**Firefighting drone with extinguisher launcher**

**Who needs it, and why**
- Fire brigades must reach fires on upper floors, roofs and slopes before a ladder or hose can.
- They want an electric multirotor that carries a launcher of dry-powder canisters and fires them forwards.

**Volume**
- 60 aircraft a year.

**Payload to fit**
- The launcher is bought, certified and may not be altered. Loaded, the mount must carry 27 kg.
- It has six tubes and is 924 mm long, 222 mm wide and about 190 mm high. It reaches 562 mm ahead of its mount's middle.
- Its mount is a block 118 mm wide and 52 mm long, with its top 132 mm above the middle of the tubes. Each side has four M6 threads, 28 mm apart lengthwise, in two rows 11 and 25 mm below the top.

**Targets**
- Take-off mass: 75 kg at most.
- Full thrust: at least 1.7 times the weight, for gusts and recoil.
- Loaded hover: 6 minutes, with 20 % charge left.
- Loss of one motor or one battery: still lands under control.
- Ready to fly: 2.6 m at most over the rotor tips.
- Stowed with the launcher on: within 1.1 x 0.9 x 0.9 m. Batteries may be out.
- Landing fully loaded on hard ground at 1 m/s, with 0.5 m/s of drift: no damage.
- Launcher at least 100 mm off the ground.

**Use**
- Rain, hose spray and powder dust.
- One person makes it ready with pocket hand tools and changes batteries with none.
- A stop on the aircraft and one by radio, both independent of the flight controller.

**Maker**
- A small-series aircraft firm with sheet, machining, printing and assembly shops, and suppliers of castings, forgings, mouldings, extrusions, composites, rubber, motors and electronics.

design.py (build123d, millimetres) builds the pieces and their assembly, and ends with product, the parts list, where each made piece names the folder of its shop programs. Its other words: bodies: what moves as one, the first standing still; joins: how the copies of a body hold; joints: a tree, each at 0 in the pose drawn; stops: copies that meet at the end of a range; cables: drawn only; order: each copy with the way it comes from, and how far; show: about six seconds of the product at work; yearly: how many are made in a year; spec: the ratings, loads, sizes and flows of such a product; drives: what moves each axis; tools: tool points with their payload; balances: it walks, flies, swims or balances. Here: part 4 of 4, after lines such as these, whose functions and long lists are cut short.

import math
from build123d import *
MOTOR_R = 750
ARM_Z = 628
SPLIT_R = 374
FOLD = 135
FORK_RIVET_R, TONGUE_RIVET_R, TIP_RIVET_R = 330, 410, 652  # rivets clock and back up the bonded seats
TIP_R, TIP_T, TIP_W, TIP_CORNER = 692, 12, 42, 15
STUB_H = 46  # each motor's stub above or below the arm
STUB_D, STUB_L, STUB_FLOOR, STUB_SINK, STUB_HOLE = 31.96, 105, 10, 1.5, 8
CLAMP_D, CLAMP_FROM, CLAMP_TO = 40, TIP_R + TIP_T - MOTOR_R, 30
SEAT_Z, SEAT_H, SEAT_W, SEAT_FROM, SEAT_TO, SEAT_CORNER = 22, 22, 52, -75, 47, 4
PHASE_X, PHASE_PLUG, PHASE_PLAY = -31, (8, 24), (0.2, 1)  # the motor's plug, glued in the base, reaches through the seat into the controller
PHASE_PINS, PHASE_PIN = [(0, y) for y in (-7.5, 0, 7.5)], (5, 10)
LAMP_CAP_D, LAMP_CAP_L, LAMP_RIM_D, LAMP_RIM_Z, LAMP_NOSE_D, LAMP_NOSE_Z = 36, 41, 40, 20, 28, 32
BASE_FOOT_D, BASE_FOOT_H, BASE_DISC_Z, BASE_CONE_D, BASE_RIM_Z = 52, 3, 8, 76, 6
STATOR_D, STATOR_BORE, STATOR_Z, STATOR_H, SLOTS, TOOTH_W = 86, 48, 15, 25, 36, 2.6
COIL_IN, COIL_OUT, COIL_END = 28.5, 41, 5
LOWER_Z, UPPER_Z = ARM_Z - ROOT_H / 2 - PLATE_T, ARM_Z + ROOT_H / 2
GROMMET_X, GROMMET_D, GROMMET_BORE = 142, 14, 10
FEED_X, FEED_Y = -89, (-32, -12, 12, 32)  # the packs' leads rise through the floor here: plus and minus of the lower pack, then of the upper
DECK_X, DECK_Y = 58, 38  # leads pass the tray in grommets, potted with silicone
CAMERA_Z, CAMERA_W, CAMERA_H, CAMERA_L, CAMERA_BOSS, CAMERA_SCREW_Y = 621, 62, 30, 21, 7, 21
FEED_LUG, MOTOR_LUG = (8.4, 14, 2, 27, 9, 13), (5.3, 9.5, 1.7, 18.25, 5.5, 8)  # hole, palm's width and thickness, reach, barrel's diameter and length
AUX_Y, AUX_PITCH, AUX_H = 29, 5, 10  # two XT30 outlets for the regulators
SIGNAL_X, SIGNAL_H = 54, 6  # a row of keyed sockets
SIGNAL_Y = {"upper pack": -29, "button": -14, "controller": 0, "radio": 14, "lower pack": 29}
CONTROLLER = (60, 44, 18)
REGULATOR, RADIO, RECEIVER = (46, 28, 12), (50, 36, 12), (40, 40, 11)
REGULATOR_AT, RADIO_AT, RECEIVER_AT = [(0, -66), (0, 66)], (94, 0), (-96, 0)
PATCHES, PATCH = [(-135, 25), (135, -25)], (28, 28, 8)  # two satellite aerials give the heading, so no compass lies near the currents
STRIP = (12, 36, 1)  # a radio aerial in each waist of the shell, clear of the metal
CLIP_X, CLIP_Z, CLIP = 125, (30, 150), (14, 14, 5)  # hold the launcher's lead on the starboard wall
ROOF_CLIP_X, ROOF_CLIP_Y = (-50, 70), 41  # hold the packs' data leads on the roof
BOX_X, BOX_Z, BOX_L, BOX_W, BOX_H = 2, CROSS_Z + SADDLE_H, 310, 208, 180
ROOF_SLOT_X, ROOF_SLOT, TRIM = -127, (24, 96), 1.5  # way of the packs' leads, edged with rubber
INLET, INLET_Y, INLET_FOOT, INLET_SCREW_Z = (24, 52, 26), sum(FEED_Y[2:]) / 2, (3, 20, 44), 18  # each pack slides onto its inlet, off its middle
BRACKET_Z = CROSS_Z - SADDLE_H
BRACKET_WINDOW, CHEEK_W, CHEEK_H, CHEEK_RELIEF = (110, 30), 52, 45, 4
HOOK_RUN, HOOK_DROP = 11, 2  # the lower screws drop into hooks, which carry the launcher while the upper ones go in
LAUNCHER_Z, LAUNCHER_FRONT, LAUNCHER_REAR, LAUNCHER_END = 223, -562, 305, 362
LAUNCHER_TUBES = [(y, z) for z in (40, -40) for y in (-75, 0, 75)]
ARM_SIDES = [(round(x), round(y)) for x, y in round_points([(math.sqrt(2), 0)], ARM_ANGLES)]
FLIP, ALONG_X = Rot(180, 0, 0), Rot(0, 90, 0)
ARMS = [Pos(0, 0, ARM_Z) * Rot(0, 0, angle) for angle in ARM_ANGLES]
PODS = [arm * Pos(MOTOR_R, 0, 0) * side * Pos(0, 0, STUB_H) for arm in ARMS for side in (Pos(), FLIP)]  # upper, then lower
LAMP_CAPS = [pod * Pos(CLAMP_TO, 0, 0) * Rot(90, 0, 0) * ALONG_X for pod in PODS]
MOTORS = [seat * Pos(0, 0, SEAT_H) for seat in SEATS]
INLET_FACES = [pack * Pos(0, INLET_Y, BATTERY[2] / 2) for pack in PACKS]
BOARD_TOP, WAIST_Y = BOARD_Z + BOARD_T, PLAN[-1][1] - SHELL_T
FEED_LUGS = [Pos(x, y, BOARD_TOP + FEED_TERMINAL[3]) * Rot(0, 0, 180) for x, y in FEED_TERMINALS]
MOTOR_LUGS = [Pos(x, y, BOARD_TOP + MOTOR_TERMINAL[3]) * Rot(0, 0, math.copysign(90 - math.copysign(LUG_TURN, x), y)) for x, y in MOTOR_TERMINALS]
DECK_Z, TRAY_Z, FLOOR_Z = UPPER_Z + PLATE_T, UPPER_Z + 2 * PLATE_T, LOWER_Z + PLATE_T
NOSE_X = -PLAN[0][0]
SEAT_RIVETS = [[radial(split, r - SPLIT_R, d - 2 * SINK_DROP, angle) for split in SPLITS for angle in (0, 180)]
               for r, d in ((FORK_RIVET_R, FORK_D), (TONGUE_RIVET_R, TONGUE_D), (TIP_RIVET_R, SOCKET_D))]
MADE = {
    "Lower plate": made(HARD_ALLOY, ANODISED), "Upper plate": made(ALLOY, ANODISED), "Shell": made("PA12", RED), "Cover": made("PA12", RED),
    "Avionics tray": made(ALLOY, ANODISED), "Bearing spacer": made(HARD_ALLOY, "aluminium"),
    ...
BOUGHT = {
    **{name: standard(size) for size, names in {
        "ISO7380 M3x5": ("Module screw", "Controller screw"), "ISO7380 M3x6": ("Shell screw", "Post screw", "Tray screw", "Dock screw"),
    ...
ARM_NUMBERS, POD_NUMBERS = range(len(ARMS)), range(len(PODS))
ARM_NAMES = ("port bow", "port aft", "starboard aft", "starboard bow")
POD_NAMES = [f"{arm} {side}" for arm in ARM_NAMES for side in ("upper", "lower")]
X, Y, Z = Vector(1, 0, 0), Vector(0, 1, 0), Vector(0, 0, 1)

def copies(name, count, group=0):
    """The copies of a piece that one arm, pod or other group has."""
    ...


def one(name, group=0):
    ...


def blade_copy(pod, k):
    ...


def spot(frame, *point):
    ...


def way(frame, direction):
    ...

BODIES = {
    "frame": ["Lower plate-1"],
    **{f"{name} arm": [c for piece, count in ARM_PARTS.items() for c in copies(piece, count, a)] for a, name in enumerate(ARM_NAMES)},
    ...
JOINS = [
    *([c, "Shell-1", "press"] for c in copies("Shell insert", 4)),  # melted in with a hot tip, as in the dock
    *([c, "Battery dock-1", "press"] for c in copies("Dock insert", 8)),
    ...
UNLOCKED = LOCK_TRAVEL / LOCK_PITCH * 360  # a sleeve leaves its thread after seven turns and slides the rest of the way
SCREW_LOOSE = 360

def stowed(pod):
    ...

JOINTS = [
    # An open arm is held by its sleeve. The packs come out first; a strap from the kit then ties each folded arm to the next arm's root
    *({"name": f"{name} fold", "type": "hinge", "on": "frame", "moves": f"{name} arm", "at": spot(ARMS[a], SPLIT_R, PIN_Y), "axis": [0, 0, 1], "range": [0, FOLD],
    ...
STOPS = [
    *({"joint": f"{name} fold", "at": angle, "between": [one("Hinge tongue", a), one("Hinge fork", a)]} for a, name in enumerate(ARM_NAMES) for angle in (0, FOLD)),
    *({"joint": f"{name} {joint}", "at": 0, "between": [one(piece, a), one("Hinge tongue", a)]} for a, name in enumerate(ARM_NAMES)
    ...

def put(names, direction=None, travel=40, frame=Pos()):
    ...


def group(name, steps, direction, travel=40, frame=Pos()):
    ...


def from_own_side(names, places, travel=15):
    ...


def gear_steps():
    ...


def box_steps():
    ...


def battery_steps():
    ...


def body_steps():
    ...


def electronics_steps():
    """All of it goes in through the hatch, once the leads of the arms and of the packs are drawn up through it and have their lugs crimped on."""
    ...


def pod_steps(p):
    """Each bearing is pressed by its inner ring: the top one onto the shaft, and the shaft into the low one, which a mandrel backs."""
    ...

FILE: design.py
def propeller_steps(p):
    """It is stacked upside down on its two bolts, which hold every washer and blade until the hub is on."""
    washers = copies("Blade washer", 4, p)
    layers = (copies("Wave washer", 2, p), washers[1::2], [blade_copy(p, k) for k in range(2)], washers[::2], one("Prop hub", p))
    return [put(one("Hub cap", p)), put(copies("Blade bolt", 2, p), Z, 40, PODS[p]), *(put(layer, -Z, 40, PODS[p]) for layer in layers)]


def arm_steps(a):
    """A controller's leads are drawn through the arm and laid in the tip plate's channel as its pod goes on."""
    arm, name, bushes, dowels = ARMS[a], ARM_NAMES[a], copies("Hinge bush", 2, a), copies("Tip dowel", 3, a)
    fork_rivets, tongue_rivets, tip_rivets = (from_own_side(copies(piece, 2, a), places[2 * a:2 * a + 2])
                                              for piece, places in zip(("Fork rivet", "Tongue rivet", "Tip rivet"), SEAT_RIVETS))
    inner = [put(one("Hinge fork", a)), put(one("Detent ring", a), -X, 45, arm)]
    outer = [put(one("Hinge tongue", a)), put(bushes[0], Z, 20), put(bushes[1], -Z, 20), put(one("Arm tube", a), X, 50, arm), *tongue_rivets]
    tip = [put(one("Tip plate", a)), put(dowels[0], -X, 20, arm), put(dowels[1:], X, 20, arm)]
    steps = [*group(f"{name} fork", inner, X, 50, arm), *fork_rivets, *group(f"{name} tube", outer, X, 30, arm), put(one("Hinge pin", a), Z),
             put(one("Lock sleeve", a), X, 340, arm), put(one("Sleeve screw", a), Z, 10), put(one("Tip socket", a), X, 60, arm), *tip_rivets,
             *group(f"{name} tip", tip, X, 20, arm), put(copies("Socket screw", 4, a), X, 40, arm)]
    for p in (2 * a, 2 * a + 1):
        lamp = [put(one("Lamp cap", p)), put(one("Lamp", p), X, 20, arm)]
        stub_screws = {"put": copies("Stub screw", 4, p), "path": [[50 * v for v in way(PODS[p], move)] for move in (-X, Z)]}
        steps += [*group(f"{POD_NAMES[p]} pod", pod_steps(p), X, 60, arm), stub_screws, put(copies("Pinch screw", 3, p), -Y, 30, PODS[p]),
                  *group(f"{POD_NAMES[p]} lamp", lamp, X, 40, arm), put(one("Lamp screw", p), X, 30, LAMP_CAPS[p]),
                  *group(f"{POD_NAMES[p]} propeller", propeller_steps(p), Z, 20, PODS[p]), put(copies("Hub screw", 2, p), Z, 60, PODS[p])]
    return steps


def launcher_steps():
    port, starboard = copies("Mount screw", 4), copies("Mount screw", 4, 1)
    path = [[0, 0, HOOK_DROP], [-HOOK_RUN, 0, 0], [0, 0, -CHEEK_H], [-700, 0, 0]]
    return [{"group": "launcher", "steps": [put(LAUNCHER_PARTS), put(port[:2], -Y, 30), put(starboard[:2], Y, 30)]}, {"put": ["@launcher"], "path": path},
            put(port[2:], -Y, 30), put(starboard[2:], Y, 30)]


LAUNCHER_PARTS = ["Launcher cradle-1", "Launcher rear block-1", *(c for piece in ("Launcher tube", "Launcher rim") for c in copies(piece, len(LAUNCHER_TUBES)))]
ORDER = [*gear_steps(), *group("box", box_steps(), Z, 260), put(copies("Clamp bolt", 8), -Z),
         *group("body", body_steps(), Z), put(copies("Leg screw", 4), Z, 80), *(step for a in ARM_NUMBERS for step in arm_steps(a)), *electronics_steps(),
         *launcher_steps(), *battery_steps()]

# ---- Cables
# Rail 44.4 V: two packs in parallel, 2 x 22 Ah, 550 A each; together 8 x 34 = 272 A in a laden hover, and 8 x 80 = 640 A for seconds at full thrust.
#   A pack's sunk contacts are dead until its enable loop is shut; it then precharges the bus and switches on. One pack alone bears a hover.
#   The flight controller limits each inlet to 300 A after 10 s. If a pack drops out, it cuts the other to 500 A within 1 s and lands.
#   Each pack slides onto its inlet (300 A, 500 A for 10 s), which feeds the board by 25 mm2. All wire is fine-stranded, in ETFE, and ends in a lug on a terminal.
#   The board feeds each speed controller through an 80 A fuse and 6 mm2: 34 A in a hover, 80 A for seconds.
#   Each controller (120 A) drives its motor by three phases through the motor's plug (88 A at peak torque), senses the rotor from the windings,
#   takes its pulses from the flight controller, and feeds its lamp with 12 V. There is no brake or encoder.
# Rails 12 V 5 A and 5 V 5 A: two regulators on fused XT30 outlets, either of which can feed the flight controller and its distribution ports.
#   5 V: flight controller, and satellite receiver with its two aerials. 12 V: radio with its two aerials, camera, and the launcher's own control unit.
# Battery state: each pack sends current, cell voltages, charge and temperature by CAN, over the board, to the flight controller, which also reads
#   the bus from a divider on the board; it warns at 30 %, and flies home or lands at 20 % or when a pack drops out.
# Stop: each pack's enable loop runs through one pole of the button and the closed contact of a holding relay on the board. The button, or the
#   radio's stop relay, which pulls both holding relays in, switches both packs off, without the flight controller, and with them drives, radio and launcher.
#   Each holding relay feeds its own coil from its pack's enable output, so the packs stay off until the button is switched off and on again.
# A pulse, data or module lead is one sheath that holds its return core too; radio, receiver and camera have one for supply and one for data
# Those leads end in keyed plugs, at the board's sockets and at each unit, which are not drawn
POWER_D, FEED_D, PHASE_LEAD_D, SIGNAL_D, THIN_D, WIRE_D, COAX_D = 4, 8, 3.5, 2.5, 2, 1.2, 1.2
POLES = ("red rubber", "black rubber")
BUNDLE_Y, BUNDLE, PULSE_PLACE = -3.1, 2.1, (-5.4, 1.3)  # in the hinge: the middle of the four power leads, their half pitch, and a pulse lead's place from there
SLACK = [(114, 16, 0), (146, -18, -10), (184, 18, 10), (222, -17, -9), (256, 8, 5)]  # wave in the root, from which the fold draws its length
SLACK_END, SLACK_SPREAD = 290, 1.6


def cable(d, finish, *stretches):
    """A lead through the corners of its stretches (body, frame, corners), each bent on a radius of three diameters."""
    corners = [(body, (frame * Pos(*p)).position) for body, frame, points in stretches for p in points]
    runs = [b - a for (_, a), (_, b) in zip(corners, corners[1:])]
    through = [(*corners[0], runs[0])]
    for (body, corner), before, after in zip(corners[1:], runs, runs[1:]):
        reach = 3.1 * d * math.tan(math.radians(before.get_angle(after)) / 2)
        through += [(body, corner - before.normalized() * reach, before), (body, corner + after.normalized() * reach, after)] if reach > 0.05 else [(body, corner, after)]
    through.append((*corners[-1], runs[-1]))
    return {"d": d, "finish": finish, "through": [[body, [round(v, 2) for v in point], [round(v, 3) for v in run.normalized()]] for body, point, run in through]}


def fixed(d, finish, *corners):
    return cable(d, finish, ("frame", Pos(), corners))


def pod_cables(p):
    a, up = p // 2, (1, -1)[p % 2]
    arm, body, (sx, sy) = ARMS[a], f"{ARM_NAMES[a]} arm", ARM_SIDES[a]
    hand, channel, esc = sx * sy, TIP_R + TIP_T - STUB_SINK, STUB_H + SEAT_Z

    def to_controller(across, z, tube, x, y, lift=0):
        """Through the wave, between the fork's rivets and through the hinge; tube is the lead's place half way along the arm, where a pair twists."""
        wave = [(r, hand * side + SLACK_SPREAD * across, rise + 1.1 * z + lift * (r == SLACK[0][0])) for r, side, rise in SLACK]
        neck = [(r, across + 0.5, z) for r in (SLACK_END, FORK_RIVET_R + 4)]
        hinge = [(r, BUNDLE_Y + across, z) for r in (SPLIT_R - 16, SPLIT_R + 16, SPLIT_R + 40)]
        return ("frame", arm, wave + neck + hinge[:1]), (body, arm, [*hinge[1:], (500, *tube), (TIP_R - 70, y, z), (x, y, z), (x, y, up * esc)])

    leads = []
    for n, (finish, pole) in enumerate(zip(POLES, (1, -1))):
        lug = [(MOTOR_LUG[3] + run, 0, MOTOR_LUG[4] / 2) for run in (0, 5)]
        leads.append(cable(POWER_D, finish, ("frame", MOTOR_LUGS[2 * p + n], lug),
                           *to_controller(hand * pole * BUNDLE, up * BUNDLE, (0, up * (10.5, 2.1)[n]), channel - 4.2, up * pole * BUNDLE, up)))
    x, y, z = sx * 2.6, sy * (DECK_Y + up * 1.4), UPPER_Z - 10 + up * 2
    port = [(x, sy * CONTROLLER[1] / 2, TRAY_Z + 15 + up * 1.5), (x, y, TRAY_Z + 15 + up * 1.5), (x, y, z)]
    leads.append(cable(SIGNAL_D, "white rubber", ("frame", Pos(), port), ("frame", arm, [(95, hand * 16 - 9, z - ARM_Z - 3)]),
                       *to_controller(PULSE_PLACE[0], up * PULSE_PLACE[1], (-8.5, up * 2), channel - 1.5, -5.6, 7)))
    leads += [cable(PHASE_LEAD_D, "black rubber", (body, MOTORS[p], [(PHASE_X + x, y, z) for z in (BASE_DISC_Z, STATOR_Z - COIL_END)])) for x, y in PHASE_PINS]
    lamp, side = MOTOR_R + CLAMP_TO + LAMP_CAP_L - 12, arm * (FLIP if p % 2 else Pos())
    return leads + [cable(WIRE_D, finish, (body, side, [(channel - 0.9, y, esc), (channel - 0.9, y, STUB_H), (lamp, y, STUB_H)])) for finish, y in zip(POLES, (0.7, -0.7))]


def battery_cables(k):
    """From an inlet behind the dock, through the roof and the body's floor, to the board; the lower pack's leads step aside to pass the upper inlet."""
    x, _, top = spot(INLET_FACES[k], -INLET[0] / 2, 0, INLET[2] / 2)
    roof, leads = BOX_Z + BOX_H, []
    for n, finish in enumerate(POLES):
        pin, y, end = FEED_Y[2 + n], FEED_Y[2 * k + n], spot(FEED_LUGS[2 * k + n], FEED_LUG[3], 0, FEED_LUG[4] / 2)
        aside = [(x, pin, top + 22 + 10 * n), (x, y, top + 34 + 10 * n)] if pin != y else []
        leads.append(fixed(FEED_D, finish, (x, pin, top), *aside, (x, y, roof + 2.5), (FEED_X, y, roof + 13), (FEED_X, y, end[2]), end))
    x, s, socket = BOX_X + ROOF_SLOT_X, (1, -1)[k], SIGNAL_Y[("lower pack", "upper pack")[k]]
    y, side, lying = ROOF_CLIP_Y + s * SIGNAL_D / 2, INLET_Y + INLET[1] / 2, roof + 1 + SIGNAL_D / 2
    start = [(x, y, top)] if k else [(x, side, top - 8), (x, side + 10, top - 8), (x, side + 10, roof - 35), (x, y + 1, roof - 12)]
    rise = (GROMMET_X - 2.2, 1.4 * s)
    under = [(x, y, roof + 7), (x + 25, y, roof + 7), (x + 45, y, lying), (85 + 2 * s, y, lying), (120 + 2 * s, rise[1], lying), (*rise, lying)]
    inside = [(*rise, FLOOR_Z + 10), (125, rise[1], FLOOR_Z + 10), (100, socket, FLOOR_Z + 10), (80, socket, ARM_Z + 6), (SIGNAL_X, socket, ARM_Z + 6),
              (SIGNAL_X, socket, BOARD_TOP + SIGNAL_H)]
    return leads + [fixed(SIGNAL_D, "grey rubber", *start, *under, *inside)]


def body_cables():
    front, flank, low, high = CONTROLLER[0] / 2, CONTROLLER[1] / 2, TRAY_Z + 5, TRAY_Z + 18
    socket, under, roof, cradle = BOARD_TOP + SIGNAL_H, UPPER_Z - 5, BOX_Z + BOX_H + 12, BRACKET_Z - 28
    radio, face, wall = RADIO_AT[0] - RADIO[1] / 2, REGULATOR_AT[1][1] - REGULATOR[1] / 2, BOX_W / 2 + 2.4
    leads = []
    for s in (-1, 1):
        for pole, finish in zip((1, -1), POLES):
            x, y, z = s * pole * AUX_PITCH / 2, s * (DECK_Y + 1.2 * pole), low + 3.5 - 1.2 * pole
            leads.append(fixed(THIN_D, finish, (x, s * AUX_Y, BOARD_TOP + AUX_H), (x, s * AUX_Y, BOARD_TOP + AUX_H + 4), (0, y, under + 1), (0, y, z), (0, s * face, z)))
        leads += [fixed(3, "black rubber", (14, s * face, low + 3.5), (14, s * (face - 5), low + 3.5), (14, s * (flank + 5), high), (14, s * flank, high)),
                  fixed(COAX_D, "black rubber", (radio, s * 3.6, low), (DECK_X + 2, s * 3.6, low), (DECK_X + 2, s * 3.6, under), (40, s * 75, under), (0, s * 110, ARM_Z),
                        (0, s * (WAIST_Y - STRIP[2]), ARM_Z))]
    for s, x in ((1, radio), (-1, RECEIVER_AT[0] + RECEIVER[1] / 2)):
        leads += [fixed(3, "grey rubber", (x, v * 12, low), (x - s * 6, v * 12, low), (s * (front + 18), v * 9, high), (s * front, v * 9, high)) for v in (-1, 1)]
    for x, y in PATCHES:  # the aft aerial's lead runs round the tray
        s, port = math.copysign(1, y), RECEIVER_AT[0] - 14
        round_tray = [(90, s * 92), (-90, s * 92)] if x > 0 else []
        corners = [(x, y + s * PATCH[1] / 2), (x, s * 50), *round_tray, (port, s * 50), (port, s * RECEIVER[0] / 2)]
        leads.append(fixed(COAX_D, "black rubber", *((*corner, DECK_Z + 4) for corner in corners)))
    for s in (-1.1, 1.1):  # the launcher's pair runs down the outside of the box, clear of the packs' way
        inside = [(front, s, high + 4), (DECK_X + 2, s, high + 4), (DECK_X + 2, s, under - 4), (80, s, under - 4), (105, s, FLOOR_Z + 14), (GROMMET_X + 2, s, FLOOR_Z + 14)]
        outside = [(CLIP_X, wall - 30, roof), (CLIP_X, wall, roof), (CLIP_X, wall, cradle + 20), (CLIP_X - 20, wall - 40, cradle)]
        leads.append(fixed(THIN_D, "black rubber", *inside, (GROMMET_X + 2, s, roof + s), (GROMMET_X + 2 + s, 30, roof + s), *((x + s, y, z) for x, y, z in outside),
                           (60 + s / 2, -s, cradle), (CHEEK_W / 2, -s, cradle)))
    for y in (-1.6, 1.6):
        leads.append(fixed(3, "grey rubber", (NOSE_X - CAMERA_BOSS, y, CAMERA_Z), (-100, y, CAMERA_Z), (-DECK_X, y, under - 3), (-DECK_X, y, high), (-front, y, high)))
    for y in (-3, -1, 1, 3):  # a wire to and from each of the button's two poles
        pin = SIGNAL_Y["button"] + y
        leads.append(fixed(WIRE_D, "grey rubber", (-NOSE_X - 26, y, ARM_Z + 2), (125, y, ARM_Z + 2), (90, pin, ARM_Z + 6), (SIGNAL_X, pin, ARM_Z + 6), (SIGNAL_X, pin, socket)))
    return leads + [
        fixed(SIGNAL_D, "grey rubber", *((SIGNAL_X, SIGNAL_Y["controller"], socket + z) for z in (0, 3)), (DECK_X - 2.4, -1.4, under), (DECK_X - 2.4, -1.4, high), (front, -1.4, high)),
        fixed(SIGNAL_D, "grey rubber", *((SIGNAL_X, SIGNAL_Y["radio"], socket + z) for z in (0, 4)), (DECK_X - 1.4, 2.4, under), (DECK_X - 1.4, 2.4, low + 3.5),
              (radio - 5, 7, low + 3.5), (radio, 7, low + 3.5))]


CABLES = [*(lead for p in POD_NUMBERS for lead in pod_cables(p)), *battery_cables(0), *battery_cables(1), *body_cables()]

SHOW = [{"light": True, "move": {f"{name} rotor": 1440 for name in POD_NAMES}, "seconds": 3, "steady": True},
        {"move": {f"{name} lock screw": SCREW_LOOSE for name in ARM_NAMES}, "seconds": 0.5},
        {"move": {**{f"{name} lock": UNLOCKED for name in ARM_NAMES}, **{joint: angle for p in POD_NUMBERS for joint, angle in stowed(p).items()}}, "seconds": 1.5},
        {"move": {f"{name} fold": FOLD for name in ARM_NAMES}, "seconds": 2}]

FULL_THRUST = (190, 120)  # N from an upper rotor, and from a lower one in its wake

product = {
    "name": "Coaxial eight-rotor firefighting drone", "yearly": 60,
    "pieces": {**{name: {"folder": name.lower().replace(" ", "_"), **entry} for name, entry in MADE.items()}, **BOUGHT},
    "bodies": BODIES, "joins": JOINS, "joints": JOINTS, "stops": STOPS,
    # A motor runs at 5000 rpm unloaded; its propeller holds it to 3100 rpm and 4 N m in a laden hover, and to 4100 rpm at peak torque
    "drives": [{"joint": f"{name} rotor", "by": [one("Stator", p), one("Magnet ring", p)], "rated": 5, "peak": 7, "speed": 30000, "brake": False}
               for p, name in enumerate(POD_NAMES)],
    "tools": [{"on": "Payload bracket-1", "at": [0, 0, LAUNCHER_Z], "payload_kg": 27}],  # the loaded launcher is this payload
    "balances": True,
    "cables": CABLES, "order": ORDER, "show": SHOW,
    "spec": {"grams": 62000, "volts": 44.4, "loads": [{"on": one("Prop hub", p), "newtons": thrust, "way": [0, 0, 1]} for p, thrust in enumerate(FULL_THRUST)]}}
